**Kick-off: survey octocopter**

Our crop crews need their own octocopter to photograph fields in heat, colour and multispectral bands. Hired aircraft are rarely free in the two weeks that matter. We will build 40 a year for our own fleet.

It carries the cameras we own: a thermal and colour unit with a body 41 mm square and 48 mm deep, and a multispectral unit of 59 x 41 x 28 mm. Allow 0.5 kg for the payload. It flies on two of our standard 22.2 V, 16 Ah packs, each 66 x 210 x 72 mm and 1.95 kg, changed without tools.

**Flight**
- 20 minutes in the air, and at most 15 kg at take-off.
- The cameras look ahead or straight down. They hold straight down while the aircraft pitches or banks by 25°, and hold the horizon with the nose 15° down.
- In survey flight, looking straight down at that bank, nothing of the aircraft may lie within 50° of the lens axis.
- With one motor dead it still flies to a controlled landing.
- If all power fails, it comes down with its rotors stopped, at no more than 7 m/s.

**Ground**
- It takes a 3 g landing on flat ground. Standing, the cameras are at least 25 mm clear.
- It measures at most 1.8 m across the rotor tips. For the van it fits 550 x 550 x 750 mm with its power off; packs, propellers and other quickly removed items may travel beside it.
- A handler can make the motors and any emergency device safe by hand.
- It works in dust and a passing shower.

**Money and workshop**

The aim is €9,000 each without cameras and packs, and €3,000 of tooling for the whole product. We are a light-metal workshop and have no extraction for composite dust.

The designer's answer:

**Loads that the field sets**

1. **Mass and thrust.** The packs take 3.9 kg, and I budget 11.5 kg at take-off. Hovering needs 11.5 × 9.81 / 8 = 14 N a rotor, and full throttle should about double that, to 28 N. A 3 g landing puts 11.5 × 9.81 × 3 / 2 = 170 N on each of two legs.

**Eight rotors within 1.8 m**

2. **Layout.** The packs hold 710 Wh, of which I use 80%, 568 Wh. With 17-inch propellers I estimate 1.4 kW hovering, which gives 24 minutes. Fifteen-inch ones need about 1.4 × 17 / 15 = 1.6 kW, or 21 minutes, with nothing left if the mass grows. Stacked pairs of the same propellers on four arms lose about a fifth to the upper rotors' wash, and end at 20 minutes; larger ones would win that back, but need motors with more torque. So eight arms stand in a ring. The 430 mm propellers are 459 mm apart, 29 mm clear, and span 1,630 mm.

3. **Motors.** Each rotor takes 175 W, about 140 W at the shaft; at 4,000 rpm that is 0.33 N·m. With one rotor dead, keeping lift, tilt and yaw in balance raises its four nearest neighbours to 1.41 times hover, 0.47 N·m. A 54 x 9 mm stator set, rated 0.45 and 0.65 N·m at peak, covers that for a landing. We buy stator and magnets, and make base and bell ourselves.

**A hub that eight arms try to bend**

4. **Two plates.** Each arm brings 28 N × 0.486 m = 13.6 N·m to the middle of its hinge block. Two 2 mm plates, 36 mm apart, take it as 360 N in their own plane, about 5 MPa in a strip as wide as a hinge block. A single 4 mm plate would bend, at 13.6 N·m / (36 × 4² / 6 mm³) = 140 MPa.

5. **Aluminium.** Plates and tubes are 6061-T6. Carbon laminate is lighter, but we can't cut it safely, and buying it cut works against the price. A 25 x 1 mm arm tube sees 26 MPa at its sleeve.

**From 1.6 m to a van shelf**

6. **Folding down.** Arms that unplug would part eight sets of leads every day. Turned sideways by 90°, they would still reach √(159² + 448²) = 475 mm from the centre, against the van's 275 mm; turned further, they would run into the hub. They therefore hinge 90° downward, with the leads crossing level with the pivot. In flight, thrust presses the sleeve's shoulder against its hinge block, so the lock carries no lift. A sprung 5 mm cross pin with two knobs holds the arm at both ends. Folded, the aircraft is about 480 x 480 x 680 mm. The one-piece propellers would cross, so they come off.

**Legs out of the picture**

7. **Retraction.** At 25° of bank a fixed skid lies about 42° from the lens axis, inside the clear 50°. So the legs swing 74° outward.

8. **Landing past the servo.** Standing, each leg turns on its pivot with 56.4 N × 0.129 m = 7.3 N·m, far beyond a 0.4 N·m servo. The crank therefore stops 5° past dead centre, with the link lying on the crank's shaft, and the load goes into the bracket. Raising a leg takes an estimated 0.24 N·m at the servo, still to be tested.

9. **Leg root.** The landing presses upward with 930 N at the outer block screws. A 4 mm gear plate spreads it to two hinge blocks at about 130 MPa; a 2 mm one, sharing with the lower plate, would see 260 MPa, close to yield. The 18 mm strut sees 85 MPa at its socket's mouth and about 95 MPa at its pin hole. A ball lock pin frees each strut, because the side arms fold into its place.

**Holding the view**

10. **Roll.** The range is 30° each way. Held 30° off plumb, 0.5 kg hanging 108 mm below the axis needs 0.26 N·m before the gimbal's own weight. A direct 0.4 N·m servo leaves little, so a 20-tooth pinion on a 62-tooth sector gives 1.2 N·m before losses.

11. **Pitch.** The range runs from 20° up to 120° down. The payload sits near this axis: 50 mm off it, 0.5 kg needs 0.25 N·m, so the same servo drives directly. The other side turns on a hollow shaft that passes the camera lead. Sixteen silicone balls isolate the gimbal, and cords catch it if they tear.

**Down without power**

12. **Parachute.** Spare rotors don't help when all power fails. A 6 m² canopy with a drag coefficient of 0.8 sinks at √(2 × 11.5 × 9.81 / (1.2 × 0.8 × 6)) = 6.3 m/s. A gas generator drives it out under a piston; a spring would load the lid all year. The trigger has its own cell and stops the motors before it fires. The bridle pulls on two posts that tie both plates together, with a 2 mm doubling plate under each plate.

13. **Supply and safety.** Both packs feed one board, with a 30 A fuse for each arm against 22 A at peak. An arming switch on the deck stops the motors on the ground, and a captive pin shorts the igniter. Until both are set, a guarded stop key on the parachute's release radio blocks motors and igniter, on the ground only. If all power fails in the air, the trigger ignores the key until its own sensors show it at rest, so the parachute stays free to fire. Each pack stands on a keyed shoe under one hook-and-loop strap.

14. **Antennas.** Two satellite receivers stand 157 mm above the deck, higher than canister and packs.

**Making forty a year**

- Flat pieces are laser cut; holes that locate or carry threads are drilled on jigs.
- Hinge blocks, sleeves and pods are milled. Their pockets have corner radii that a cutter leaves.
- Shafts and the canister tube are turned.
- Speed controllers and the hub's boards get a protective coating once they are soldered, with plugs, sockets and the barometer's port masked. The bare boards are glass laminate, so they must come ready cut and drilled.
- Nine shapes are printed in nylon powder. Moulds for them would far exceed €3,000.
- Four equal servos and eight equal arms keep the list short.

**Assembly**

1. Build the hinge blocks and screw them to the lower plate, then add gear plates, leg brackets, two glued doubling plates, parachute posts and boards.
2. Fit legs, gimbal posts and computer box.
3. Build motors, pods and tubes into arms; hang each on two shoulder screws and plug it in.
4. Lower the deck, with its canister above and two doubling plates glued beneath, past the pack leads, which rise through an open notch. Screw it down and raise the mast.
5. Button the gimbal onto its dampers and join its one plug.
6. Strap on the packs; fit the propellers last.

For service, an arm unplugs through a window in the lower plate.

**Check against the brief**

- **Payload 0.5 kg:** met by both gimbal drives, if its centre lies within 50 mm of the pitch axis. Roll then needs up to 0.5 × 9.81 × 0.158 × sin 30° = 0.39 N·m, and an estimated 0.2 for the gimbal's own weight, of 1.2; pitch needs 0.25 and about 0.03, of 0.4. Both cameras fit, with 0.6 mm of play in plate and holder.
- **20 minutes:** 24 by estimate; to be tested.
- **15 kg:** met at the 11.5 kg budget. The aluminium structure may bring it to 12.9 kg, still inside, but flight time then falls to about 20 minutes, with nothing in hand. So the first aircraft must be weighed, and its structure lightened toward the budget before release.
- **Tool-free packs:** met; one strap and one plug free each pack.
- **Camera angles:** met; 115° down, 15° up and 25° of roll are needed, and 120°, 20° and 30° are there.
- **Clear 50°:** met with the legs up; at 25° of bank the skids then lie more than 90° from the lens axis, and the gimbal's yoke over 80°.
- **One motor dead:** to be tested. 0.47 N·m, or 0.53 at 12.9 kg, is above the continuous rating of 0.45 though below the peak of 0.65, so the pilot must land soon.
- **7 m/s:** 6.3 calculated, 6.6 at 12.9 kg; to be tested. The motors are cut, but nothing brakes a dead rotor. If the descent turns them, they need a brake that works without power.
- **3 g landing:** to be drop-tested. The gear plate is the weak link and yields near 6 g.
- **25 mm clearance:** met; 35 mm level, about 30 at the worst gimbal angle.
- **1.8 m:** met, 1.63 m.
- **Van space:** met, with about 480 x 480 x 680 mm in 550 x 550 x 750 mm. The folded arms hang 100 mm below the skids, so folding needs two 100 mm blocks, and a hex key for the propellers.
- **Safe by hand:** met in three steps. Switch and pin are within reach only once the rotors stand still, and a motor still armed could start under the handler's arm. So the stop key comes first and blocks motors and igniter. Then the switch holds the motors, and last the pin shorts the igniter and turns off the trigger, and with it the key's block. Arming runs the other way, with the key set until the handler has stepped back. The block is to be tested with the propellers off, and also with the power cut as if in flight, when it must leave the igniter free.
- **Dust and shower:** not yet met, and to be tested once the hub is protected. The pods are drained, but rain enters by their vents, as it does by the hub's open sides. It would reach live boards in both, so these are coated. The hub's plugs stay bare, so it also needs a splash guard, with the temperature of its boards measured behind it. Leads cross three of the eight gaps between the hinge blocks, one of them under the deck's open notch. How the guard closes round them, yet leaves the plugs within reach and the boards cool, has to be worked out. The model that follows doesn't have this guard, and must have it before it is released.
- **€9,000 and €3,000:** not costed. Cut aluminium, printed nylon and repeated pieces serve them, but parts, hours and jigs must be priced before release.

One more weak spot: a 1 kN opening shock on the front post would put an estimated 210 MPa into plain 2 mm plates. The mast also stands ahead of the canister, so the bridle's two legs meet where a pull more than about 5° forward comes on the rear one alone. Each post is therefore sized for 1.5 kN, at which plain plates would see 1.5 × 210 = 315 MPa, past their yield of about 275 MPa. The doubling plates take half of the bending at the posts, which leaves about 160 MPa; at their rim, 16 mm out, the single plates see an estimated 175 MPa. The lower front one also rings the payload leads' hole. These sums leave out the openings near the front post, so each post must still hold 1.5 kN alone in a pull test.

design.py (build123d, millimetres) builds the pieces and their assembly, and ends with product, the parts list, where each made piece names the folder of its shop programs. Part 1 of 4:

FILE: design.py
"""Survey octocopter: folding arms, retracting legs, parachute and a two-axis camera gimbal. The nose points to -y."""

import math

from build123d import *


PITCH = {2: 0.4, 2.5: 0.45, 3: 0.5, 4: 0.7}  # ISO 261 coarse threads
CLEAR = {2: 2.4, 2.5: 2.9, 3: 3.4, 4: 4.5}  # ISO 273 clearance holes
RUN_OUT = 2  # pilot hole beyond a blind thread
LEAD_IN = 0.3
PLATE = 2

# Hub
ARMS = 8
AZIMUTHS = [22.5 + 360 / ARMS * k for k in range(ARMS)]
LOWER_R, LOWER_Z = 140, 371
HUB_GAP = 36
HUB_FLOOR = LOWER_Z + PLATE
DECK_R, DECK_Z = 147, HUB_FLOOR + HUB_GAP
DECK_TOP = DECK_Z + PLATE
DECK_EDGE, SCREW_HOLE_RIM = 0.3, 20  # on both faces its rim, slots and windows are broken; rims shorter than this lie under screws
LEAD_NOTCH, LEAD_NOTCH_Y = 30, 123  # open to the rear, so that the deck lifts off the leads: width, and the middle of its round end
TRIM_WALL, TRIM_LIP, TRIM_END = 1, 3, 143  # the rubber edging of the notch
PAYLOAD_HOLE, PAYLOAD_HOLE_D = (0, -78), 14
DECK_SLOT, DECK_SLOT_AT = (14, 3), (88, -90)
PLUG_WINDOW = (79, 20, 24)  # under each arm's plugs: radius, length and width
BRIDLE_EYES = [(0, -56), (0, 87)]  # each on a post that ties both plates together; from the front one the bridle leans 18 degrees forward before it meets the antenna plate
BRIDLE_POST_D, BRIDLE_WASHER = 12, (12, 4.3, 1)  # they spread the opening shock over both plates
BRIDLE_DOUBLER, DOUBLER_WAY = 32, 18  # a doubling plate lies under each plate at each post: its diameter, and the opening round the payload hole's grommet
TIE_WALL, TIE_W = 1, 2.5  # a cable tie's strap
PACK_LEAD_D, PACK_TIE, PACK_TIES = 5, (10, 5), [Pos(x, 110) for x in (-10, 10)]  # ties through the lower plate: width and height inside, and their places
ARMING_LEAD_D, ARMING_TIE, ARMING_TIES = 3, (6, 3), [Rot(0, 0, 45) * Pos(0, 135.5)]
SWITCH, SWITCH_R, SWITCH_SCREWS = (12, 22, 9), 157, [(0, -7), (0, 7)]  # the arming switch, on an ear of the deck over the fourth arm
SWITCH_EAR = (165, 26, 4)  # reach, width and corner
SIGNAL_PLUG, SIGNAL_PLUG_IN = (4.5, 9.5, 12), 4  # a latching plug, and how deep it sits in its socket

# Arm fold, measured from its pivot
PIVOT_R, PIVOT_UP = 159, 12.5
PIVOT_D = 5
PIVOT_SHOULDER, PIVOT_THREAD, PIVOT_SINK = 8, 4, 1.9  # the shoulder enters the ear, so that the thread bears no shear
DIHEDRAL, FOLD = 6, 90
BLOCK_BACK, BLOCK_W, BLOCK_GAP = -67, 36, 24.2
BLOCK_NOSE = 8  # from the pivot to both stop faces
BLOCK_SCREWS = [(x, y) for x in (-28, -62) for y in (-15, 15)]
BLOCK_THREAD = 7
BLOCK_DOWELS, BLOCK_DOWEL, DOWEL_HOLE = [(-35, -15), (-35, 15)], (3, 6), 3.1  # locate the block on the lower plate
BLOCK_FLARE = (4, 0.7)  # leads the sleeve's tail between the cheeks
BLOCK_WEB, BLOCK_WEB_R = (-39, -31), 4.2
BLOCK_WINDOW = (-49, 5.5, 14, 25)  # centre, width and height
BLOCK_WAY_Z, SLEEVE_WAY_Z, ARM_WAY_D = -3, -3.5, 12  # the leads' way passes an XT30 plug, and lies level with the pivot, so that folding doesn't pull on them
LOCK_X, LOCK_Z, LOCK_D, LOCK_TRAVEL = -17, 10, 5, 5
LOCK_SLOT_W, LOCK_OVERRUN = 5.2, 2  # with the arm folded, the pin runs on under the second ledge of its tail
LOCK_TAIL_W, LOCK_TAIL_END = 3.6, -5.2
LOCK_LENGTH, LOCK_NECK_D, LOCK_NECK_W = 38, 4, 5.4  # the knobs stand 1 off the cheeks, so that a pin pushed at one end can't wedge
KNOB_D, KNOB_H, KNOB_EDGE = 9, 5, 1
SPRING_D, SPRING_WIRE, SPRING_FITTED, SPRING_FREE, SPRING_BORE = 5, 0.5, 17, 23, 5.3
GUIDE_END, GUIDE_W, GUIDE_H = -19, 7, 12  # a nose on the web leads the spring right up to the lock pin, which turns freely

# Arm, measured along its tube from the pivot
AXIS_UP = 4
TUBE_D, TUBE_WALL, TUBE_BORE = 25, 1, 25.1
TUBE_FROM, TUBE_TO = 12, 400
SLEEVE_D, SLEEVE_FLAT, SLEEVE_END = 32, 15.6, 48
SLEEVE_KEEL = (5, 19.5)  # half width and depth of the clamp rib
SLEEVE_PINS, SLEEVE_PINCHES, SLEEVE_PINCH_Z = (16.5, 39), (28, 39), -15.5
SLEEVE_NOTCH = (10.5, 9.5, 3.2)  # floor, start above and below the axis, width
SLEEVE_SIGHT_X, SLEEVE_SIGHT_D = 28, 2  # a sight hole in each flat
SLEEVE_SLIT_FROM, SLIT_W = 18, 2
TAIL_W, TAIL_GAP, TAIL_R = 24, 12, 21
PINCH_SEAT, PINCH_SEAT_D = 4.5, 6
MOTOR_X = 448

# Motor pod, measured from the motor's axis on the tube's axis
POD_SIDE = [(-44, 16, 1), (-31, 27, 4), (30.5, 27, 3), (36, 21, 3), (38.5, 9, 3)]
POD_BACK = POD_SIDE[0][0]
POD_TOP, POD_BOTTOM, POD_ROOF, POD_WALL = 10, -13, 2.5, 2
POD_SEAT_R, POD_THREAD = 34, 6
POD_DIMPLES, POD_DIMPLE = [(-33, -19.5), (-33, 19.5)], (3.4, 1.5)  # in the shoulder behind the motor
NECK_D, NECK_END, NECK_KEEL, NECK_LUG = 29, -83, (4.5, 21.5), 8
NECK_PINCH_Z, NECK_PIN_X, NECK_SLIT_TO, NECK_WAY_D = -17.3, -66, -56, 14
VENTS, VENT_PITCH, VENT_W, VENT_H, VENT_Z = 10, 4.2, 2.2, 12.5, -2
DOME_SCREWS = [(x, y) for x in (-28, 26.5) for y in (-22, 22)]
DOME_BOSS_R, POD_CORNER = 3.2, 3.1
DOME_X, DOME_A, DOME_B, DOME_H, DOME_WALL, DOME_FLANGE = -3, 36, 24, 12.5, 1.5, 2
DRAIN_X, DRAIN_D = -8, 2.5  # at the lowest point, for rain that enters the vents
ESC_SIZE, ESC_TAIL, ESC_Z, BOARD_T = (62, 36), (-41, 11.8), -3, 1.6  # the tail carries three more capacitors
ESC_SCREWS = [(23.5, -8), (23.5, 8), (-27, 0)]
ESC_POST_D = 6
ESC_SUPPLY, ESC_SIGNAL, ESC_PHASE_X, ESC_PHASE_PITCH = (-27, 7), (-28.5, 11.5), 16.5, 11.4  # solder terminals

# Motor, measured from its seat on the pod
MOTOR_SCREWS = [(12.5, 0), (0, 12.5), (-12.5, 0), (0, -12.5)]  # four M3 on a 25 circle
BASE_FOOT, BASE_DISC, BASE_SHOULDER, BASE_TOWER = (36, 2), (56, 4.5), (31, 8), (17.95, 25)  # diameter, top
BASE_VENT_R, BASE_VENT_D, BASE_WAY_D = 23, 7.5, 11
BEARING_BORE, BEARING_D, BEARING_W = 6, 13, 5  # 686
BEARING_SEAT_D, JOURNAL_D, BEARING_LOW = BEARING_D - 0.01, BEARING_BORE - 0.01, 1.5  # outer rings are pressed in, inner rings slide on the ground journal
STATOR_D, STATOR_BORE, STATOR_H, STATOR_SLOTS, POLES = 54, 18, 9, 24, 28
TOOTH_W, COIL_L, COIL_ENDS, COIL_GAP = 2.4, 8.5, 2.5, 0.4
MAGNET_BORE, MAGNET_D, MAGNET_Z, MAGNET_H = 55, 60, 7, 11
BELL_D, BELL_LOW, BELL_RIM, BELL_TOP = 64, 6, 21, 32
BELL_BORE, BELL_INNER, BELL_HUB_D, BELL_HUB_LOW = MAGNET_D + 0.04, 56, 20, 25.5  # each bell is balanced to G6.3 with its magnets
BELL_GROOVES, BELL_GROOVE_W, BELL_GROOVE_D = (9, 12.7, 16.4), 1.6, 62
SPOKES, SPOKE_W, WINDOW_FROM, WINDOW_TO = 6, 5.5, 11, 27.5
SHAFT_HEAD, SHAFT_SEAT_D, SHAFT_LOW = (7.4, 1), 7.5, -0.5
SHAFT_BORE, SHAFT_PRESS = 6.4, 0.02  # in the bell's hub, which the journal passes freely
WAVE_WASHER = (8.2, 6.2, 0.8)  # preloads both bearings against the circlip; outside, bore and free height
CLIP_GROOVE, CLIP_T = (5.7, 0.8), 0.7  # DIN 471, 6 mm
PROP_PILOT, PROP_SCREWS = 4, [(-6, 0), (6, 0)]  # 4 mm pilot, two M3 at 12
PROP_HUB_H, PROP_WASHER = 4, (19, 2)
BLADE = [(4, 16, 0, 3.2), (12, 17, 1, 3.2), (22, 19, 9, 3.2), (35, 28, 19, 3), (50, 38, 21, 2.8), (70, 42, 19, 2.6), (102, 38, 14, 2.2),
         (140, 30, 10, 1.8), (178, 22, 8, 1.4), (203, 15, 7, 1.1), (215, 7, 6, 0.8)]  # radius, chord, angle, thickness
BLADE_ANGLES = (93, 98, 91, 92, 84, 90, 94, 78)

# Legs, measured from their pivots
GEAR_X, GEAR_DROP, TOE_X = 138.5, 14, 105  # the bracket is toed about TOE_X
LEG_LEAN, LEG_TOE = 20.5, 3
CAP_D, CAP_L, CAP_END = 22, 34, 6
LEG_LENGTH = (LOWER_Z - GEAR_DROP - CAP_D / 2) / math.cos(math.radians(LEG_LEAN))
STRUT_D, SKID_D, LEG_WALL = 18, 12, 1
SKID_FRONT, SKID_REAR = -196, 154
STRUT_TOP, STRUT_GAP = -38, 8
SOCKET_D, SOCKET_W, SOCKET_FLAT, SOCKET_HEAD, SOCKET_END, SOCKET_PIN = 23, 24, 11, -47, -73, -62
STRUT_PIN_D, STRUT_PIN_L, STRUT_PIN_HEAD = 5, 27, (9, 6)  # a ball lock pin: each leg comes off without tools or power
STRUT_PIN_BALL, STRUT_PIN_CATCH = 2, 0.5  # its ball stands out so far until the button is pressed
SOCKET_PIN_HOLE, STRUT_PIN_HOLE = 5.1, 5.2
EAR, EAR_W, EAR_BACK, EAR_SLOT, EAR_SLOT_END = (-23, -30), 20.2, -33, 8.6, -39.5
ANTENNA_SCREWS, ANTENNA_THREAD = (-19, -28), 5
GEAR_PIN_D, LINK_PIN_D = 6, 5
GEAR_PLATE_T, GEAR_PLATE_SIDE = 4, [(89, 26, 3), (131, 43.5, 4), (138, 20, 10)]  # takes the bracket's moment to the screws of two hinge blocks
BRACKET_W, BRACKET_GAP, BRACKET_TOP, BRACKET_ROOF = 36.3, SOCKET_W + 0.3, GEAR_DROP - GEAR_PLATE_T, 2.5
BRACKET_SCREWS = [(x, y) for x in (-40, -8) for y in (-15.15, 15.15)]
BRACKET_WINDOW = (-36, -8, 18, 16)  # centre, length and height
# A servo swings the leg 74 degrees by crank and link. With the leg down the crank stands past dead centre and the link lies on the
# crank's shaft, so that a landing goes into the bracket and not into the servo; with the leg up they are in line again
CRANK_AT, CRANK_R, CRANK_PAST, CRANK_SWING = (-55, -12), 18.5, 5, 205
CRANK_SHAFT_D, CRANK_SHAFT_L, CRANK_SOCKET, CRANK_SCREWS = 10, 35, 5, (-8, 8)
CRANK_HUB_R, CRANK_BRIDGE = 8.5, (-6.5, -11.5)
LINK_T, LINK_EYE_R, LINK_DEPTH, LINK_DOWEL_HOLE = 8, 5.5, 12, 5.05
SERVO_SPACER = 5
TEE_H, TEE_L, TEE_D, TEE_STRUT_BOLT, TEE_COLLAR_FLAT = 33, 56, 17, 27, 11.5

# Deck load
CAN_Y, CAN_D, CAN_TOP = 25, 92, 135
CAN_WALL, CAN_MOUTH_D = 1.5, 90.4  # the piston's seal passes the mouth and its screw holes free
CAN_LEAD_ANGLE, CAN_MOUTH_LEAD = 15, 1.5  # one cone of this length centres the seal in the mouth, and a second squeezes it into the bore (ISO 3601-2)
CAN_BAND_D, CAN_BAND_H, CAN_COLLAR_H, CAN_BAND_SCREWS, CAN_BAND_SCREW_Z = 96, 13, 10, (45, 165, 285), 9
CAN_FLOOR, CAN_SEAT, CAN_LIP, CAN_SCREW_R, CAN_PIN_DOWN = 3, 4, 2, 30, 5
CAN_BOSS, CAN_OPENING = (12, 5), 44  # the bosses under the screws, and the opening in the deck
EJECTOR_SCREWS, IGNITER_HOLE, IGNITER_HOLE_D = [(-16, 0), (16, 0)], (0, 7), 10  # the igniter's plug passes the hole, and the generator's flange shuts it
IGNITER_PLUG = (7, 5, 12)
TRIGGER, TRIGGER_AT, TRIGGER_SCREWS = (32, 18, 36), (30, 81), [(-8, 0), (8, 0)]  # the parachute's trigger stands outside, behind the canister
TRIGGER_LINK, TRIGGER_IGNITER, TRIGGER_SAFETY = (8, 13), (-8, 13), (8, 28)  # its two sockets and its safety pin, on its rear face
SAFETY_PIN, SAFETY_KNOB, SAFETY_TRAVEL = (4, 12), (10, 8), 8
CLINCH_HOLE = 5.4  # M4 self-clinching nut
PACK, PACK_X, PACK_Y = (66, 210, 72), 84, 21
SEAM_W, SEAM_DEPTH = 0.8, 0.4
SHOE_H, SHOE_RAIL_X, SHOE_RAIL_W = 4, 25.5, 3
SHOE_KEYS, SHOE_KEY, KEY_PLAY = (-72, 76), (16, 6, 4), 0.3  # they stand in the deck and hold the pack fore and aft
STRAP_W, STRAP_T, STRAP_Y = 20, 1.5, 6
MAST_Y, MAST_D, MAST_TOP, MAST_GRIP = -125, 6, 155, 10
MAST_FOOT, MAST_POST, MAST_SCREWS = (28, 12, 4, 29), 10, [(-10, 0), (10, 0)]  # the foot: length, width, flange, height
MAST_HEAD, MAST_HEAD_SCREWS = (18, 14), [(-6, 0), (6, 0)]
MAST_PIN, MAST_PIN_IN = (2, 8), (5, 7)  # cross pins in foot and head, so far from the rod's ends, set the compasses' heading
MAST_SLEEVE, MAST_SLEEVE_Z, MAST_TIE = (7.2, 4.2, 0.6), (53, 124), (0.8, 2.5)  # both leads lie in one sleeve, tied to the rod
GPS_X, GPS_D, GPS_H, GPS_SEAM = 51.5, 51, 13, 4.5
RECEIVER, RECEIVER_Y = (42, 24, 10), -116
GPS_SOCKET, GPS_SOCKET_X = (6.5, 11.5, 14), 7  # on the receiver, where a finger reaches them from the rim
POWER_R, POWER_NOTCH, POWER_UP, POWER_SCREWS = 70, 15, 5, [(x, y) for x in (-36, 36) for y in (-36, 36)]
FLIGHT_SCREWS, FLIGHT_UP = [(x, y) for x in (-22.5, 22.5) for y in (-22.5, 22.5)], 14  # four M3 on a 45 square
ARM_SOCKET_R, ARM_SOCKET_Y, ARM_SOCKET_HOLE, ARM_SIGNAL_Y = 62, 2.5, 1.9, 11.2  # the pins of an XT30PW socket, and the throttle's JST PH socket beside it
ARM_PLUG, ARM_PLUG_R, ARM_CONTACT = (10.2, 5.2, 8), 76.3, (2, 6)  # what stands out of the socket, and the split pins that grip in it
PACK_TERMINALS = [(x, y) for x in (-10, 10) for y in (30.2, 35.8)]
PACK_TERMINAL_D, ARM_TERMINAL_D, PHASE_TERMINAL_D = 3.6, 2.5, 2.15  # for 10, 14 and 16 AWG
FLIGHT_PORT, SAFETY_PORT, PAYLOAD_PORT, ARMING_PORT, TRIGGER_PORT = (-32, 0), (-32, -18), (0, -44), (-64, 4), (-64, -7)
GEAR_PORT_R, GEAR_PORTS = 64, (135, 45)
CURRENT_SENSOR, CURRENT_SENSOR_Y = (20, 22, 10), 56

# Payload
BOX, BOX_AT, BOX_WALL, BOX_DROP = (88, 55, 48), (5, -72.5), 2, 30
BOX_SCREWS = [(x, y) for x in (-36, 36) for y in (-19.5, 19.5)]
BOX_BOSS_H, BOX_KEY_HOLE = 12, 6.5  # the box is closed from below, through its floor
BOX_SOCKET, BOX_SOCKET_SCREWS, BOX_SEAM = (6.5, 30), (-11.5, 11.5), 25.5
COMPUTER_SCREWS, COMPUTER_UP = [(x, y) for x in (-29, 29) for y in (-11.5, 11.5)], 7
POST, POST_X, POST_Y, POST_THREAD = (12, 8, 89), 66.5, 73, 7
POST_SCREWS = [(-3, 0), (3, 0)]  # two at each end, so that neither post nor damper plate can turn
DAMPER_X, DAMPER_PLATE, DAMPER_H, DAMPER_D, DAMPER_NECK = 72, 38, 12, 17, 7
DAMPERS = [(x, y) for x in (-9.5, 9.5) for y in (-11, 11)]
CARRIER_Z = LOWER_Z - POST[2] - 2 * PLATE - DAMPER_H
CARRIER_SIDE = [(54, 5, 6), (54, -95, 5), (95, -95, 5), (95, 95, 5), (54, 95, 5), (54, 42, 6)]
CARRIER_WINDOW, CARRIER_WINDOW_X = (24, 50, 4), 70  # they clear the yoke's shoulders at full roll

# Gimbal, measured from the roll axis midway between the yoke plates
ROLL_Y, ROLL_Z, ROLL_RANGE = -20, 233, 30
ROLL_OVERRUN = 1  # from the end of the range to the hard stop
YOKE_GAP = 36
YOKE_SIDE = [(0, 18, 14), (18, 7.5, 10), (38, 7, 40), (82, -8.5, 24), (95.5, -30, 30), (95.5, -136.5, 4), (61, -136.5, 4), (61, -45.5, 2), (36, -28.5, 2)]
YOKE_SCREWS = [(s * x, z) for s in (-1, 1) for x, z in ((67.5, -40), (89.5, -44.5), (89.5, -132), (67.5, -132))]
STOP_R, STOP_D, STOP_H = 15, 5, 5
RING_FRONT, RING_GAP, RING_W, RING_TOP, RING_HOLE, RING_BOSS = -16, 24, 76, 72, (38, 22), 14  # the gap sets the sector behind the swing of the sensor plate
RING_SCREWS = [(x, z) for x in (-32, 32) for z in (50, 66)]
GUSSET_T, GUSSET_SCREWS, GUSSET_THREAD = 8, (34, 52), 10
ROLL_HUB_D, ROLL_SPIGOT, ROLL_THREAD = 24, 15, 10
ROLL_HUB_SCREWS, ROLL_HUB_HOLE = [(-9.8, 0), (9.8, 0)], 2.7
MODULE, SECTOR_TEETH, PINION_TEETH, GEAR_W, BACKLASH, MESH_ANGLE = 1, 62, 20, 4, 0.06, -22
PINION_HUB_D, PINION_HUB_H, PINION_RECESS = 10, 5, 7.5
PINION_BUSH = (12, 4, 18, 1)  # outside, length and flange; it and the roll shaft sit in reamed holes of one plate, which sets the gears' centres
BUSH_PRESS = 0.06  # a polymer bush is sold so much over its seat
SERVO, SERVO_TAB, SERVO_SHAFT, SERVO_OUT = (40, 20, 26), (54, 19.5, 2.5), 10, 5  # standard servo, low profile
SERVO_SCREWS = [(SERVO_SHAFT + x, y) for x in (-24, 24) for y in (-5, 5)]  # 48 x 10
SPLINE, SPLINE_PLAY = (25, 5.9, 5.4), 0.02  # teeth, tip and root of the servo spline
SERVO_STANDOFF = 22
PITCH_DROP, PITCH_RANGE = 108, (-20, 120)  # the cameras hold straight down with the nose 30 degrees up
WEB_X, WEB_TABS, TAB_L = (-66.5, -88), (25, 6.5, -12), 8
IDLER_D, IDLER_RING_D, IDLER_BORE, IDLER_L, IDLER_HEAD = 10, 19, 8, 20, (12, 1.5)  # in an F6800 bearing; the cameras' plugs pass the bore
PITCH_STOP, PITCH_STOP_R, PITCH_OVERRUN = (4, 20), 13.5, (0, 2)  # a dowel in an arc slot of the web; looking up, only the slot's play lies beyond the range
MOUNT_X, MOUNT_T, MOUNT_SCREWS = 62.5, 5, (3.5, -6.5)
MOUNT_RAIL = (YOKE_GAP - SERVO[1] - 1) / 2

# Sensor plate, measured from the pitch axis
CRADLE_SIDE = [(34, 75.5, 3), (55, 60, 3), (55, -41, 6), (41, -60, 25), (35, -90, 11)]
CRADLE_TOP_SLOT = [(29.5, 72, 2), (33.5, 72, 2), (51.5, 58.5, 3), (51.5, 34.5, 3), (29.5, 48.5, 3)]
CRADLE_SLOT_X, CRADLE_SLOT_H = (29.5, 46), 13
CRADLE_SLOTS = [(37, -11), (20, -11), (-22, 13), (-38.5, 13), (-55, 13)]  # height at the inner edge, rise
PIVOT_BLOCK_X, PIVOT_BLOCK_T, PIVOT_BLOCK_NOSE, PIVOT_BLOCK_SCREWS = 51.5, 6, 9, (22, -23)
THERMAL, THERMAL_Z, THERMAL_SCREWS = 41, 25, [(-23, 53), (23, 53)]
SPECTRAL, SPECTRAL_Z = (41, 59, 28), -52
HOLDER_PAD, HOLDER_PAD_FITTED, HOLDER_RIM = 3, 2, 5  # foam behind the camera, squeezed by a third
FILTER, FILTER_Z = (13, 9), -48
HOLDER_SCREWS = [(-24.5, -19.5), (24.5, -19.5), (0, -85.5)]
IMU, IMU_Z = (20, 14, 6), -9.5  # the cameras' own attitude sensor, behind the plate

BELOW, ABOVE = (Align.CENTER, Align.CENTER, Align.MAX), (Align.CENTER, Align.CENTER, Align.MIN)
UP, DOWN, RIGHT, LEFT, BACK, FRONT = (0, 0, 1), (0, 0, -1), (1, 0, 0), (-1, 0, 0), (0, 1, 0), (0, -1, 0)


def polar(r, angle):
    return r * math.cos(math.radians(angle)), r * math.sin(math.radians(angle))


def turned(x, y, angle):
    c, s = polar(1, angle)
    return x * c - y * s, x * s + y * c


def facing(point, way):
    """The place at a point whose +z looks that way."""
    return Plane(origin=point, z_dir=way).location


def outline(corners):
    """A polygon through corners (x, y, radius)."""
    with BuildSketch() as sketch:
        with BuildLine():
            Polyline([c[:2] for c in corners], close=True)
        make_face()
        for x, y, r in corners:
            if r:
                fillet(sketch.vertices().sort_by_distance((x, y, 0))[0], r)
    face = sketch.sketch.face()
    return face if face.normal_at().Z > 0 else -face


def both_sides(side):
    """The corners of a shape that is symmetric about x = 0, from those of one side."""
    return [*side, *((-x, y, r) for x, y, r in side[::-1] if x)]


def keeled(d, keel):
    """A round section with a tapering rib below it, for a pinch screw."""
    half, depth = keel
    touch = polar(d / 2, math.degrees(math.acos(d / 2 / math.hypot(half, depth)) - math.atan2(depth, half)))
    with BuildSketch() as sketch:
        with BuildLine():
            ThreePointArc(touch, (0, d / 2), (-touch[0], touch[1]))
            Polyline((-touch[0], touch[1]), (-half, -depth), (half, -depth), touch)
        make_face()
    return sketch.sketch


def holes(points, d):
    """Round holes in the open sketch."""
    with Locations(*points):
        Circle(d / 2, mode=Mode.SUBTRACT)


def drill(places, d, depth):
    """Holes into the open part, each against its place's +z."""
    with Locations(*places):
        Cylinder(d / 2, depth, align=BELOW, mode=Mode.SUBTRACT)


def tap(places, size, depth):
    """Blind threads in the open part."""
    drill(places, size, depth)
    drill(places, size - PITCH[size], depth + RUN_OUT)


def lead_in(places, d):
    """Chamfers at the mouths of holes in the open part."""
    with Locations(*places):
        Cone(d / 2, d / 2 + LEAD_IN, LEAD_IN, align=BELOW, mode=Mode.SUBTRACT)


def window(x, y, width, height, r):
    return outline([(x + s * width / 2, y + t * height / 2, r) for s, t in ((-1, -1), (1, -1), (1, 1), (-1, 1))])


def lathe(profile):
    """Adds a body of revolution about z to the open part, from corners (r, z)."""
    revolve(Plane.XZ * outline([(r, z, 0) for r, z in profile]), Axis.Z)


def spline_points(play=0.0):
    teeth, tip, root = SPLINE
    return [polar((root if k % 2 else tip) / 2 + play, 180 * k / teeth) for k in range(2 * teeth)]


def gear_outline(teeth):
    """A spur gear with 20 degree involute flanks and a tooth on +x."""
    pitch = MODULE * teeth / 2
    base, root, tip = pitch * math.cos(math.radians(20)), pitch - 1.25 * MODULE, pitch + MODULE
    involute = lambda r: math.degrees(math.tan(math.acos(base / r)) - math.acos(base / r))
    half = lambda r: 90 / teeth - math.degrees(BACKLASH / 2 / pitch) + involute(pitch) - involute(max(r, base))
    start = max(base, root)
    with BuildSketch() as sketch:
        with BuildLine():
            for a in (360 * k / teeth for k in range(teeth)):
                for side in (-1, 1):
                    ThreePointArc(*(polar(r, a + side * half(r)) for r in (start, (start + tip) / 2, tip)))
                    if root < base:
                        Line(polar(root, a + side * half(base)), polar(base, a + side * half(base)))
                Line(polar(tip, a - half(tip)), polar(tip, a + half(tip)))
                Line(polar(root, a + half(root)), polar(root, a + 360 / teeth - half(root)))
        make_face()
    return sketch.sketch


def plate(sketch, thickness=PLATE):
    with BuildPart() as part:
        extrude(sketch, thickness, dir=UP)
    return part.part


# Frames that place the pieces
FOLDS = [Rot(0, 0, a) * Pos(PIVOT_R, 0, HUB_FLOOR + PIVOT_UP) for a in AZIMUTHS]
TUBES = [f * Rot(0, -DIHEDRAL, 0) * Pos(0, 0, AXIS_UP) for f in FOLDS]
PODS = [t * Pos(MOTOR_X, 0, 0) for t in TUBES]
MOTORS = [p * Pos(0, 0, POD_TOP) for p in PODS]
ROTORS = [m * Rot(0, 0, a) for m, a in zip(MOTORS, BLADE_ANGLES)]
GEARS = [Rot(0, 0, turn) * Pos(TOE_X, 0, LOWER_Z - GEAR_DROP) * Rot(0, 0, toe) * Pos(GEAR_X - TOE_X, 0, 0) for turn, toe in ((180, -LEG_TOE), (0, LEG_TOE))]
LEGS = [g * Rot(0, -LEG_LEAN, 0) for g in GEARS]
FEET = [leg * Pos(0, 0, -LEG_LENGTH) for leg in LEGS]
ROLL = Pos(0, ROLL_Y, ROLL_Z)
CRADLE = ROLL * Pos(0, 0, -PITCH_DROP)
UPRIGHT = Rot(90, 0, 0)  # stands a flat piece up, its thickness toward the nose
PINION_AT = polar(MODULE * (SECTOR_TEETH + PINION_TEETH) / 2, MESH_ANGLE)
CAN_SCREWS = [polar(CAN_SCREW_R, a) for a in range(0, 360, 90)]
DECK_NUTS = [(x, CAN_Y + y) for x, y in CAN_SCREWS]
SWITCH_AT = Rot(0, 0, AZIMUTHS[3]) * Pos(SWITCH_R, 0, 0)
POSTS = [(x, y) for x in (-POST_X, POST_X) for y in (-POST_Y, POST_Y)]


def plan(frames, points):
    """Where points of some frames lie, seen from above."""
    return [tuple((f * Pos(x, y, 0)).position)[:2] for f in frames for x, y in points]


def line_to(start, end):
    """Length and angle of the line between two points."""
    x, z = end[0] - start[0], end[1] - start[1]
    return math.hypot(x, z), math.degrees(math.atan2(z, x))


def under_gear_plate(point):
    return abs(point[1]) < GEAR_PLATE_SIDE[1][1]


# The linkage with the leg down
EAR_DOWN = turned(*EAR, LEG_LEAN)
CRANK_ANGLE = line_to(EAR_DOWN, CRANK_AT)[1] - CRANK_PAST
CRANK_PIN = tuple(a + b for a, b in zip(CRANK_AT, polar(CRANK_R, CRANK_ANGLE)))
LINK_L, LINK_ANGLE = line_to(CRANK_PIN, EAR_DOWN)
LEG_SERVO_SCREWS = [(CRANK_AT[0] + x, CRANK_AT[1] + z) for x, z in SERVO_SCREWS]


# Hub


def make_lower_plate():
    with BuildSketch() as sketch:
        Circle(LOWER_R)
        holes(plan(FOLDS, BLOCK_SCREWS), CLEAR[3])
        holes(plan(FOLDS, BLOCK_DOWELS), DOWEL_HOLE)
        holes(plan(GEARS, BRACKET_SCREWS) + POWER_SCREWS + plan([Pos(*BOX_AT)], BOX_SCREWS) + plan([Pos(*p) for p in POSTS], POST_SCREWS), CLEAR[3])
        holes(BRIDLE_EYES, CLEAR[4])
        holes([PAYLOAD_HOLE], PAYLOAD_HOLE_D)
        for places, (width, _) in ((PACK_TIES, PACK_TIE), (ARMING_TIES, ARMING_TIE)):
            holes(plan(places, [(s * (width + TIE_WALL) / 2, 0) for s in (-1, 1)]), CLEAR[3])
        for angle in (45, 135, 225, 315):  # lightening windows
            add(outline([(110, -15, 5), (131, -23, 5), (131, 23, 5), (110, 15, 5)]), rotation=angle, mode=Mode.SUBTRACT)
        with PolarLocations(PLUG_WINDOW[0], ARMS, AZIMUTHS[0]):
            RectangleRounded(*PLUG_WINDOW[1:], 5, mode=Mode.SUBTRACT)
    return plate(sketch.sketch)


def notch(y, width, way):
    """A slot from its round end at y outward, along +y or -y."""
    with BuildSketch() as sketch:
        with Locations((0, y + way * DECK_R / 2)):
            SlotCenterToCenter(DECK_R, width, rotation=90)
    return sketch.sketch


def deck_sketch():
    reach, width, corner = SWITCH_EAR
    with BuildSketch() as sketch:
        Circle(DECK_R)
        add(window(reach - width / 2, 0, width, width, corner), rotation=AZIMUTHS[3])
        add(notch(LEAD_NOTCH_Y, LEAD_NOTCH, 1), mode=Mode.SUBTRACT)
        fillet([v for v in sketch.vertices() if abs(math.hypot(v.X, v.Y) - DECK_R) < 0.01 and v.Y > 1], 3)
        holes(plan(FOLDS, BLOCK_SCREWS) + plan([Pos(0, MAST_Y)], MAST_SCREWS) + plan([Pos(*TRIGGER_AT)], TRIGGER_SCREWS), CLEAR[3])
        holes(plan([SWITCH_AT], SWITCH_SCREWS), CLEAR[2.5])
        holes(DECK_NUTS, CLINCH_HOLE)
        holes([(0, CAN_Y)], CAN_OPENING)
        holes(BRIDLE_EYES, CLEAR[4])
        with Locations(*[(s * PACK_X, y) for s in (-1, 1) for y in SHOE_KEYS]):
            SlotOverall(SHOE_KEY[0] + 2 * KEY_PLAY, SHOE_KEY[1] + 2 * KEY_PLAY, mode=Mode.SUBTRACT)
        with Locations(*[(s * PACK_X + t * (PACK[0] + STRAP_T) / 2, STRAP_Y) for s in (-1, 1) for t in (-1, 1)]):
            SlotOverall(STRAP_W + 4, 3, rotation=90, mode=Mode.SUBTRACT)
        with Locations(*[(s * DECK_SLOT_AT[0], DECK_SLOT_AT[1]) for s in (-1, 1)]):
            SlotOverall(*DECK_SLOT, mode=Mode.SUBTRACT)
        with Locations(*[(s * 74, y) for s in (-1, 1) for y in (-28, 28)]):  # windows under the packs
            RectangleRounded(26, 30, 6, mode=Mode.SUBTRACT)
    return sketch.sketch


def make_deck():
    with BuildPart() as part:
        extrude(deck_sketch(), PLATE, dir=UP)
        chamfer([edge for face in part.faces().filter_by(Axis.Z) for rim in face.wires() if rim.length > SCREW_HOLE_RIM for edge in rim.edges()], DECK_EDGE)
    return part.part


def make_notch_trim():
    with BuildPart() as part:
        extrude(Pos(0, 0, -TRIM_WALL) * notch(LEAD_NOTCH_Y, LEAD_NOTCH + 2 * TRIM_LIP, 1), PLATE + 2 * TRIM_WALL, dir=UP)
        extrude(notch(LEAD_NOTCH_Y, LEAD_NOTCH + 2 * TRIM_LIP, 1) - notch(LEAD_NOTCH_Y, LEAD_NOTCH, 1), PLATE, dir=UP, mode=Mode.SUBTRACT)
        extrude(notch(LEAD_NOTCH_Y, LEAD_NOTCH - 2 * TRIM_WALL, 1), 2 * PLATE, both=True, mode=Mode.SUBTRACT)
        split(bisect_by=Plane.XZ.offset(-TRIM_END))
    return part.part


def make_bridle_doubler():
    with BuildSketch() as sketch:
        Circle(BRIDLE_DOUBLER / 2)
        holes([(0, 0)], CLEAR[4])
    return plate(sketch.sketch)


def make_front_doubler():
    """Under the lower plate at the front post. It runs on round the payload hole, which weakens the plate there."""
    reach = BRIDLE_EYES[0][1] - PAYLOAD_HOLE[1]
    with BuildSketch() as sketch:
        with Locations((0, -reach / 2)):
            SlotCenterToCenter(reach, BRIDLE_DOUBLER, rotation=90)
        holes([(0, 0)], CLEAR[4])
        holes([(0, -reach)], DOUBLER_WAY)
    return plate(sketch.sketch)


def block_plan():
    """The hinge block from above: two cheeks and a web."""
    nose, (flare_l, flare) = BLOCK_NOSE + 1, BLOCK_FLARE
    side = [(BLOCK_BACK, BLOCK_GAP / 2, 0), (BLOCK_BACK, BLOCK_W / 2, 0), (nose, BLOCK_W / 2, 0), (nose, BLOCK_GAP / 2 + flare, 0), (nose - flare_l, BLOCK_GAP / 2, 0)]
    side = [(BLOCK_WEB[0], BLOCK_GAP / 2, BLOCK_WEB_R), *side, (BLOCK_WEB[1], BLOCK_GAP / 2, BLOCK_WEB_R)]
    return outline([*side, *((x, -y, r) for x, y, r in side[::-1])])


def spring_guide():
    """The web's nose from above. The lock pin's slot parts its end into two lips, over and under the spring."""
    root = BLOCK_GAP / 2 - BLOCK_WEB_R
    side = [(BLOCK_WEB[0], root, 0), (BLOCK_WEB[1], root, 0), (BLOCK_WEB[1], GUIDE_W / 2, BLOCK_WEB_R), (GUIDE_END, GUIDE_W / 2, 0)]
    return outline([*side, *((x, -y, r) for x, y, r in side[::-1])])


def block_side():
    """A cheek. The sleeve's shoulder meets its front face in flight, and its lower face when folded."""
    top = HUB_GAP - PIVOT_UP
    nose = [(*turned(x, z, DIHEDRAL), r) for x, z, r in ((-17, -BLOCK_NOSE, 0), (BLOCK_NOSE, -BLOCK_NOSE, 9), (BLOCK_NOSE, 19, 2))]
    return outline([(BLOCK_BACK, -PIVOT_UP, 0), (-20, -PIVOT_UP, 0), *nose, (-8, nose[-1][1], 5), (-13, top, 0), (BLOCK_BACK, top, 0)])


def block_window():
    return window(*BLOCK_WINDOW, BLOCK_WEB_R)


def lock_slot():
    with BuildSketch() as sketch:
        inner = LOCK_X - LOCK_TRAVEL - LOCK_D / 2 + LOCK_SLOT_W / 2
        for end, width in ((LOCK_X + LOCK_OVERRUN, LOCK_SLOT_W), (LOCK_TAIL_END, LOCK_TAIL_W)):
            with Locations(((inner + end) / 2, LOCK_Z)):
                SlotCenterToCenter(end - inner, width)
    return sketch.sketch.face()


SPRING_SEAT = LOCK_X - LOCK_NECK_D / 2 - SPRING_FITTED


def make_hinge_block():
    with BuildPart() as part:
        extrude(Pos(0, 0, -PIVOT_UP) * block_plan(), HUB_GAP, dir=UP)
        extrude(Pos(0, 0, LOCK_Z) * spring_guide(), GUIDE_H / 2, both=True)
        extrude(Plane.XZ * block_side(), BLOCK_W, both=True, mode=Mode.INTERSECT)
        for opening in (block_window(), lock_slot()):
            extrude(Plane.XZ * opening, BLOCK_W, both=True, mode=Mode.SUBTRACT)
        drill([facing((0, BLOCK_W / 2, 0), BACK)], PIVOT_D, BLOCK_W)
        lead_in([facing((0, s * BLOCK_W / 2, 0), (0, s, 0)) for s in (-1, 1)], PIVOT_D)
        dowels = [facing((x, y, -PIVOT_UP), DOWN) for x, y in BLOCK_DOWELS]
        drill(dowels, BLOCK_DOWEL[0], BLOCK_DOWEL[1] - PLATE + 0.5)
        drill(dowels, BLOCK_DOWEL[0] - 0.2, BLOCK_DOWEL[1] - PLATE + 1.5)
        lead_in(dowels, BLOCK_DOWEL[0])
        drill([facing((GUIDE_END, 0, LOCK_Z), RIGHT)], SPRING_BORE, GUIDE_END - SPRING_SEAT)
        drill([facing((BLOCK_WEB[1], 0, BLOCK_WAY_Z), RIGHT)], ARM_WAY_D, BLOCK_WEB[1] - BLOCK_WEB[0])
        tap([facing((x, y, z), way) for x, y in BLOCK_SCREWS for z, way in ((HUB_GAP - PIVOT_UP, UP), (-PIVOT_UP, DOWN))], 3, BLOCK_THREAD)
    return part.part


def lock_pin_profile():
    """One half, from the middle: the neck that seats the spring, the shank, a relief and an M3 stud."""
    end = LOCK_LENGTH / 2
    shank = LOCK_D / 2
    return [(LOCK_NECK_D / 2, LOCK_NECK_W / 2), (shank, LOCK_NECK_W / 2), (shank, end - 0.3), (shank - 0.3, end), (1.15, end), (1.15, end + 1.5), (1.5, end + 1.5),
            (1.5, end + KNOB_H - 0.4), (1.1, end + KNOB_H), (0, end + KNOB_H)]


def make_lock_pin():
    with BuildPart() as part:
        lathe([(r, -z) for r, z in lock_pin_profile()[::-1]] + lock_pin_profile())
    return part.part


def make_lock_knob():
    with BuildPart() as part:
        Cylinder(KNOB_D / 2, KNOB_H, align=ABOVE)
        chamfer(part.edges().filter_by(GeomType.CIRCLE).sort_by(Axis.Z)[-1], KNOB_EDGE)
        drill([Pos(0, 0, KNOB_H)], 3, KNOB_H)
    return part.part


def make_lock_spring():
    return ring(SPRING_D, SPRING_D - 2 * SPRING_WIRE, SPRING_FITTED)


# Arm


def sleeve_section():
    with BuildSketch() as sketch:
        add(keeled(SLEEVE_D, SLEEVE_KEEL))
        Rectangle(2 * SLEEVE_FLAT, 2 * SLEEVE_D, mode=Mode.INTERSECT)
    return sketch.sketch.face()


def sleeve_tail():
    """The ears behind the pivot. The lock pin lies on their upper ledge in flight, and under the lower one when the arm is folded."""
    ledge, step, catch, far = LOCK_Z - LOCK_D / 2 - 0.03, LOCK_X + LOCK_D / 2, -LOCK_Z - LOCK_D / 2 - 0.05, -TAIL_R - 2
    corners = [(catch, -8, 1.6), (catch, far, 0), (far, far, 0), (far, ledge, 0), (step, ledge, 1.6), (step, 13, 1)]
    corners = [(*turned(x, z, -DIHEDRAL), r) for x, z, r in corners]
    corners = [(BLOCK_NOSE, corners[0][1], 0), *corners, (BLOCK_NOSE, corners[-1][1], 0)]
    with BuildSketch() as sketch:
        add(outline([(x, z - AXIS_UP, r) for x, z, r in corners]))
        with Locations((0, -AXIS_UP)):
            Circle(TAIL_R, mode=Mode.INTERSECT)
    return sketch.sketch.face()


def slit(start, end):
    with BuildSketch() as sketch:
        with Locations(((start + end) / 2, 0)):
            SlotCenterToCenter(abs(end - start), SLIT_W)
    return sketch.sketch


def pinch(x, z):
    """Seat, clearance hole and thread of an M3 screw across the slit of the open part."""
    drill([facing((x, -PINCH_SEAT, z), BACK)], PINCH_SEAT_D, TUBE_D)
    drill([facing((x, 0, z), BACK)], CLEAR[3], TUBE_D)
    drill([facing((x, 0, z), FRONT)], 3, TUBE_D)


def sleeve_notches():
    _, rise, width = SLEEVE_NOTCH
    with BuildSketch() as sketch:
        with Locations(*[(x, s * (rise + SLEEVE_D / 4)) for x in SLEEVE_PINS for s in (-1, 1)]):
            SlotOverall(SLEEVE_D / 2, width, rotation=90)
    return sketch.sketch


def make_arm_sleeve():
    with BuildPart() as part:
        extrude(Plane.YZ.offset(BLOCK_NOSE) * sleeve_section(), SLEEVE_END - BLOCK_NOSE, dir=RIGHT)
        extrude(Plane.XZ * sleeve_tail(), TAIL_W / 2, both=True)
        with Locations((BLOCK_NOSE, 0, 0)):
            Box(SLEEVE_END, TAIL_GAP, 2 * SLEEVE_D, align=(Align.MAX, Align.CENTER, Align.CENTER), mode=Mode.SUBTRACT)
        drill([facing((SLEEVE_END, 0, 0), RIGHT)], TUBE_BORE, SLEEVE_END - TUBE_FROM)
        lead_in([facing((SLEEVE_END, 0, 0), RIGHT)], TUBE_BORE)
        drill([facing((TUBE_FROM, 0, SLEEVE_WAY_Z), RIGHT)], ARM_WAY_D, TUBE_FROM - BLOCK_NOSE)
        drill([facing((0, TAIL_W / 2, -AXIS_UP), BACK)], 4, TAIL_W)
        drill([facing((0, s * TAIL_W / 2, -AXIS_UP), (0, s, 0)) for s in (-1, 1)], PIVOT_D, PIVOT_SINK)
        drill([facing((x, SLEEVE_FLAT, 0), BACK) for x in SLEEVE_PINS], 3, 2 * SLEEVE_FLAT)
        drill([facing((SLEEVE_SIGHT_X, SLEEVE_FLAT, 0), BACK)], SLEEVE_SIGHT_D, 2 * SLEEVE_FLAT)
        extrude(slit(SLEEVE_SLIT_FROM, SLEEVE_END), SLEEVE_D, dir=DOWN, mode=Mode.SUBTRACT)
        for x in SLEEVE_PINCHES:
            pinch(x, SLEEVE_PINCH_Z)
        for side in (-1, 1):
            extrude(Plane.XZ.offset(side * SLEEVE_NOTCH[0]) * sleeve_notches(), side * SLEEVE_FLAT, mode=Mode.SUBTRACT)
    return part.part


PIN_HOLE, SMALL_PIN_HOLE = 3.2, 2.2  # close holes for M3 and M2
TUBE_HOLES = [*((x, PIN_HOLE) for x in SLEEVE_PINS), (MOTOR_X + NECK_PIN_X, SMALL_PIN_HOLE)]


def make_arm_tube():
    with BuildPart() as part:
        with BuildSketch(Plane.YZ.offset(TUBE_FROM)):
            Circle(TUBE_D / 2)
            Circle(TUBE_D / 2 - TUBE_WALL, mode=Mode.SUBTRACT)
        extrude(amount=TUBE_TO - TUBE_FROM)
        for x, d in TUBE_HOLES:
            drill([facing((x, TUBE_D / 2, 0), BACK)], d, TUBE_D)
    return part.part


def pod_plan():
    return outline([*POD_SIDE, (36.5, 0, 8), *((x, -y, r) for x, y, r in POD_SIDE[::-1])])


def pod_room():
    """The pocket for the speed controller, round the four bosses of the dome's screws."""
    (rear, y), (front, _) = DOME_SCREWS[1], DOME_SCREWS[3]
    wall, boss = POD_SIDE[1][1] - POD_WALL, y - DOME_BOSS_R
    side = [(POD_BACK + POD_WALL, 13, POD_CORNER), (-35, boss, POD_CORNER), (rear + DOME_BOSS_R, boss, 2.5), (rear + DOME_BOSS_R, wall, POD_CORNER),
            (front - DOME_BOSS_R, wall, POD_CORNER), (front - DOME_BOSS_R, boss, 2.5), (33.5, boss, POD_CORNER)]
    return outline([*side, *((x, -y, r) for x, y, r in side[::-1])])


def esc_posts():
    """What the speed controller is screwed to."""
    with BuildSketch() as sketch:
        with Locations(*ESC_SCREWS):
            Circle(ESC_POST_D / 2)
    return sketch.sketch


def pod_seat():
    """What is cut down to the motor's seat; the rest stands as a shoulder behind the motor."""
    with BuildSketch() as sketch:
        Circle(POD_SEAT_R)
        with Locations((POD_SEAT_R - 20, 0)):
            Rectangle(2 * POD_SEAT_R, 2 * POD_SEAT_R)
    return sketch.sketch


def pod_vents():
    with BuildSketch() as sketch:
        with Locations((0, VENT_Z)):
            with GridLocations(VENT_PITCH, 0, VENTS, 1):
                SlotOverall(VENT_H, VENT_W, rotation=90)
    return sketch.sketch


PHASE_HOLE = polar(BASE_VENT_R, 135)
ROOF_HOLE_D = 9


def make_motor_pod():
    roof = POD_TOP - POD_ROOF
    with BuildPart() as part:
        extrude(Pos(0, 0, POD_BOTTOM) * pod_plan(), NECK_D / 2 - POD_BOTTOM, dir=UP)
        extrude(Pos(0, 0, POD_TOP) * pod_seat(), NECK_D, dir=UP, mode=Mode.SUBTRACT)
        extrude(Plane.YZ.offset(NECK_END) * keeled(NECK_D, NECK_KEEL), POD_BACK - NECK_END, dir=RIGHT)
        with Locations((NECK_END + NECK_LUG, 0, -NECK_D / 2)):
            Box(-NECK_END, NECK_D, NECK_D, align=(Align.MIN, Align.CENTER, Align.MAX), mode=Mode.SUBTRACT)
        extrude(Pos(0, 0, POD_BOTTOM) * pod_room(), roof - POD_BOTTOM, dir=UP, mode=Mode.SUBTRACT)
        extrude(Pos(0, 0, ESC_Z) * esc_posts(), roof - ESC_Z, dir=UP)
        drill([facing((NECK_END, 0, 0), LEFT)], TUBE_BORE, TUBE_TO - MOTOR_X - NECK_END)
        lead_in([facing((NECK_END, 0, 0), LEFT)], TUBE_BORE)
        drill([facing((NECK_END, 0, 0), LEFT)], NECK_WAY_D, POD_BACK + POD_WALL - NECK_END)
        drill([facing((NECK_PIN_X, NECK_D / 2, 0), BACK)], 2, NECK_D)
        extrude(slit(NECK_END, NECK_SLIT_TO), NECK_D, dir=DOWN, mode=Mode.SUBTRACT)
        pinch(NECK_END + NECK_LUG / 2, NECK_PINCH_Z)
        drill([Pos(x, y, POD_TOP) for x, y in MOTOR_SCREWS], CLEAR[3], POD_ROOF)
        drill([Pos(x, y, NECK_D / 2) for x, y in POD_DIMPLES], *POD_DIMPLE)
        drill([Pos(x, y, POD_TOP) for x, y in ((0, 0), PHASE_HOLE)], ROOF_HOLE_D, POD_ROOF)
        tap([facing((x, y, POD_BOTTOM), DOWN) for x, y in DOME_SCREWS] + [facing((x, y, ESC_Z), DOWN) for x, y in ESC_SCREWS], 2.5, POD_THREAD)
        for side in (-1, 1):
            extrude(Plane.XZ.offset(side * POD_SIDE[1][1]) * pod_vents(), -side * (POD_WALL + 1), mode=Mode.SUBTRACT)
    return part.part


def oval_cap(a, b, height):
    """A shallow cap below z = 0 on an oval of half axes a and b."""
    with BuildPart() as part:
        for f in (1, 0.9, 0.76, 0.6, 0.42, 0.24, 0.08):
            with BuildSketch(Plane.XY.offset(-height * (1 - f * f))):
                Ellipse(a * f, b * f)
        loft()
    return part.part


def make_pod_dome():
    with BuildPart() as part:
        extrude(pod_plan(), DOME_FLANGE, dir=DOWN)
        with Locations((POD_BACK, 0, 0)):  # clears the pod's neck
            Box(1, 2 * DOME_A, 4 * DOME_FLANGE, mode=Mode.SUBTRACT)
        add(Pos(DOME_X, 0, -DOME_FLANGE / 2) * oval_cap(DOME_A + 1.5, DOME_B + 1, DOME_H + DOME_FLANGE / 2))
        add(Pos(DOME_X, 0, 0.5) * oval_cap(DOME_A + 0.5, DOME_B - 0.5, DOME_H + DOME_FLANGE + 0.5 - DOME_WALL), mode=Mode.SUBTRACT)
        drill([Pos(x, y, 0) for x, y in DOME_SCREWS], CLEAR[2.5], DOME_FLANGE)
        drill([Pos(DRAIN_X, 0, 0)], DRAIN_D, 2 * DOME_H)
    return part.part

def make_speed_controller():
    (end, half), x, y = ESC_TAIL, ESC_SIZE[0] / 2, ESC_SIZE[1] / 2
    side = [(x, y, 2), (-x, y, 2), (-x, half, 1), (end, half, 1.5)]
    with BuildSketch() as sketch:
        add(outline([*side, *((u, -v, r) for u, v, r in side[::-1])]))
        holes(ESC_SCREWS, 2.7)
        holes([(ESC_SUPPLY[0], s * ESC_SUPPLY[1]) for s in (-1, 1)], ARM_TERMINAL_D)
        holes([(ESC_PHASE_X, n * ESC_PHASE_PITCH) for n in (-1, 0, 1)], PHASE_TERMINAL_D)
    return plate(sketch.sketch, BOARD_T)


def make_power_board():
    with BuildSketch() as sketch:
        Circle(POWER_R)
        holes(POWER_SCREWS + FLIGHT_SCREWS, 3.2)
        holes(PACK_TERMINALS, PACK_TERMINAL_D)
        holes([turned(ARM_SOCKET_R, s * ARM_SOCKET_Y, a) for a in AZIMUTHS for s in (-1, 1)], ARM_SOCKET_HOLE)
        add(notch(BRIDLE_EYES[0][1], POWER_NOTCH, -1), mode=Mode.SUBTRACT)
    return plate(sketch.sketch, BOARD_T)


# Motor


BASE_VENTS = [polar(BASE_VENT_R, a) for a in range(0, 360, 45)]


def bearing_seat(face, depth):
    """The profile of a 686 bearing's seat, from its mouth to its shoulder."""
    r, lead = BEARING_SEAT_D / 2, math.copysign(LEAD_IN, depth)
    return [(r + LEAD_IN, face), (r, face + lead), (r, face + depth), (BASE_WAY_D / 2, face + depth)]


def base_outside():
    steps = (BASE_FOOT, BASE_DISC, BASE_SHOULDER, BASE_TOWER)
    corners = [(d / 2, z) for (d, high), low in zip(steps, (0, *(z for _, z in steps))) for z in (low, high)]
    r, top = corners.pop()
    return [*corners, (r, top - LEAD_IN), (r - LEAD_IN, top)]


def base_seats():
    return bearing_seat(0, BEARING_LOW + BEARING_W), bearing_seat(BASE_TOWER[1], -BEARING_W)


def make_motor_base():
    low_seat, high_seat = base_seats()
    with BuildPart() as part:
        lathe([*base_outside(), *high_seat, *low_seat[::-1]])
        drill([Pos(x, y, BASE_SHOULDER[1]) for x, y in MOTOR_SCREWS], 3, BASE_SHOULDER[1])
        drill([Pos(x, y, BASE_DISC[1]) for x, y in BASE_VENTS], BASE_VENT_D, BASE_DISC[1])
    return part.part


def bell_outside():
    return [(BELL_D / 2 - 0.5, BELL_LOW), (BELL_D / 2, BELL_LOW + 0.5), (BELL_D / 2, BELL_RIM - 0.5), (BELL_D / 2 - 1, BELL_RIM + 0.5), (BELL_HUB_D / 2, BELL_TOP - 1), (BELL_HUB_D / 2, BELL_TOP)]


def bell_inside():
    shoulder = MAGNET_Z + MAGNET_H
    return [(BELL_BORE / 2 + 0.3, BELL_LOW), (BELL_BORE / 2, BELL_LOW + 0.3), (BELL_BORE / 2, shoulder), (BELL_INNER / 2, shoulder), (BELL_INNER / 2, BELL_RIM - 0.5), (BELL_HUB_D / 2, BELL_HUB_LOW)]


def bell_window():
    """The opening between two spokes, about +y."""
    with BuildSketch() as sketch:
        Circle(WINDOW_TO)
        Circle(WINDOW_FROM, mode=Mode.SUBTRACT)
        with PolarLocations(WINDOW_TO / 2, SPOKES):
            Rectangle(WINDOW_TO + 2, SPOKE_W, mode=Mode.SUBTRACT)
        fillet(sketch.vertices(), 2.1)
    return sketch.faces().sort_by(Axis.Y)[-1]


def make_motor_bell():
    with BuildPart() as part:
        lathe([*bell_outside(), (0, BELL_TOP), (0, BELL_HUB_LOW), *bell_inside()[::-1]])
        for z in BELL_GROOVES:
            add(Pos(0, 0, z) * ring(BELL_D + 2, BELL_GROOVE_D, BELL_GROOVE_W), mode=Mode.SUBTRACT)
        window = bell_window()
        for k in range(SPOKES):
            extrude(Rot(0, 0, 360 * k / SPOKES) * window, BELL_TOP, dir=UP, mode=Mode.SUBTRACT)
        drill([Pos(0, 0, BELL_TOP)], SHAFT_BORE, BELL_TOP)
        drill([Pos(0, 0, BELL_TOP)], SHAFT_SEAT_D, SHAFT_HEAD[1])
        drill([Pos(x, y, BELL_TOP) for x, y in PROP_SCREWS], 3, BELL_TOP)
    return part.part


SHAFT_TOP = BELL_TOP + PROP_HUB_H + PROP_WASHER[1] + 2


def shaft_profile():
    r, seat, head, pilot = JOURNAL_D / 2, (SHAFT_BORE + SHAFT_PRESS) / 2, SHAFT_HEAD[0] / 2, PROP_PILOT / 2 - 0.02
    low, high, step = BEARING_LOW - CLIP_T, BEARING_LOW - CLIP_T + CLIP_GROOVE[1], BELL_HUB_LOW + 0.2
    return [(0, SHAFT_LOW), (r - 0.4, SHAFT_LOW), (r, SHAFT_LOW + 0.4), (r, low), (CLIP_GROOVE[0] / 2, low), (CLIP_GROOVE[0] / 2, high), (r, high), (r, step), (seat, step + 0.5),
            (seat, BELL_TOP - SHAFT_HEAD[1]), (head, BELL_TOP - SHAFT_HEAD[1]), (head, BELL_TOP - 0.1), (pilot, BELL_TOP - 0.1), (pilot, SHAFT_TOP - 0.4), (pilot - 0.4, SHAFT_TOP), (0, SHAFT_TOP)]


def make_motor_shaft():
    with BuildPart() as part:
        lathe(shaft_profile())
    return part.part


def make_propeller_washer():
    with BuildSketch() as sketch:
        Circle(PROP_WASHER[0] / 2)
        holes([(0, 0)], PROP_PILOT + 0.3)
        holes(PROP_SCREWS, CLEAR[3])
    return plate(sketch.sketch, PROP_WASHER[1])


def stator_lamination():
    with BuildSketch() as sketch:
        Circle(STATOR_D / 2)
        Circle(STATOR_D / 2 - 1.2, mode=Mode.SUBTRACT)
        with PolarLocations(STATOR_D / 2, STATOR_SLOTS, 180 / STATOR_SLOTS):
            Rectangle(4, 1.6, mode=Mode.SUBTRACT)
        with PolarLocations(STATOR_D / 2 - 7, STATOR_SLOTS):
            Rectangle(12.4, TOOTH_W)
        Circle(BASE_SHOULDER[0] / 2)
        Circle(STATOR_BORE / 2, mode=Mode.SUBTRACT)
    return sketch.sketch


def make_stator_core():
    return plate(stator_lamination(), STATOR_H)


def make_stator_winding():
    inner = BASE_SHOULDER[0] / 2 + 0.5
    with BuildPart() as part:
        with BuildPart(mode=Mode.PRIVATE) as coil:  # it widens outward with its slots
            for r in (inner + 0.5, inner + 0.5 + COIL_L):
                with BuildSketch(Plane.YZ.offset(r)), Locations((0, STATOR_H / 2)):
                    SlotOverall(STATOR_H + 2 * COIL_ENDS, 2 * r * math.tan(math.pi / STATOR_SLOTS) - COIL_GAP, rotation=90)
            loft(ruled=True)
            with BuildSketch(Plane.YZ), Locations((0, STATOR_H / 2)):
                Rectangle(TOOTH_W, STATOR_H)
            extrude(amount=STATOR_D / 2, mode=Mode.SUBTRACT)
        with PolarLocations(0, STATOR_SLOTS):
            add(coil.part)
        add(Pos(0, 0, STATOR_H + 0.3) * ring(2 * inner + 3, 2 * inner - 1, 1.2))
    return part.part


def make_magnet_ring():
    with BuildSketch() as sketch:
        Circle(MAGNET_D / 2 - 1.1)
        with PolarLocations(MAGNET_BORE / 2, POLES):
            Rectangle(4, 2, mode=Mode.SUBTRACT)
        add(ring(MAGNET_D, MAGNET_D - 2.4, 1).faces().sort_by(Axis.Z)[0])
        Circle(MAGNET_BORE / 2, mode=Mode.SUBTRACT)
    return plate(sketch.sketch, MAGNET_H)


def make_propeller(hand):
    """Seen from above it turns anticlockwise if hand is 1, clockwise if it is -1."""
    upper, lower = [(0.5, 0), (0.38, 0.38), (0.15, 0.52), (-0.2, 0.38), (-0.5, 0)], [(-0.5, 0), (-0.2, -0.3), (0.15, -0.46), (0.38, -0.34), (0.5, 0)]
    sections = []
    for r, chord, angle, thick in BLADE:
        skins = [[turned(u * chord, w * thick, angle) for u, w in skin] for skin in (upper, lower)]
        sections.append(Wire([Edge.make_spline([Vector(r, hand * y, PROP_HUB_H / 2 + z) for y, z in skin], parameters=[0, 1, 2, 3, 4]) for skin in skins]))
    blade = Solid.make_loft(sections)
    with BuildPart() as part:
        Cylinder(BELL_HUB_D / 2, PROP_HUB_H, align=ABOVE, rotation=(0, 0, 90))
        add([blade, Rot(0, 0, 180) * blade])
        drill([Pos(0, 0, PROP_HUB_H)], PROP_PILOT, PROP_HUB_H)
        drill([Pos(x, y, PROP_HUB_H) for x, y in PROP_SCREWS], PIN_HOLE, PROP_HUB_H)
    return part.part


# Legs


def make_gear_plate():
    with BuildSketch() as sketch:
        add(outline([*GEAR_PLATE_SIDE, *((x, -y, r) for x, y, r in GEAR_PLATE_SIDE[::-1])]))
        holes([p for p in plan(FOLDS, BLOCK_SCREWS) if under_gear_plate(p) and p[0] > 0] + plan(GEARS[1:], BRACKET_SCREWS), CLEAR[3])
    return plate(sketch.sketch, GEAR_PLATE_T)
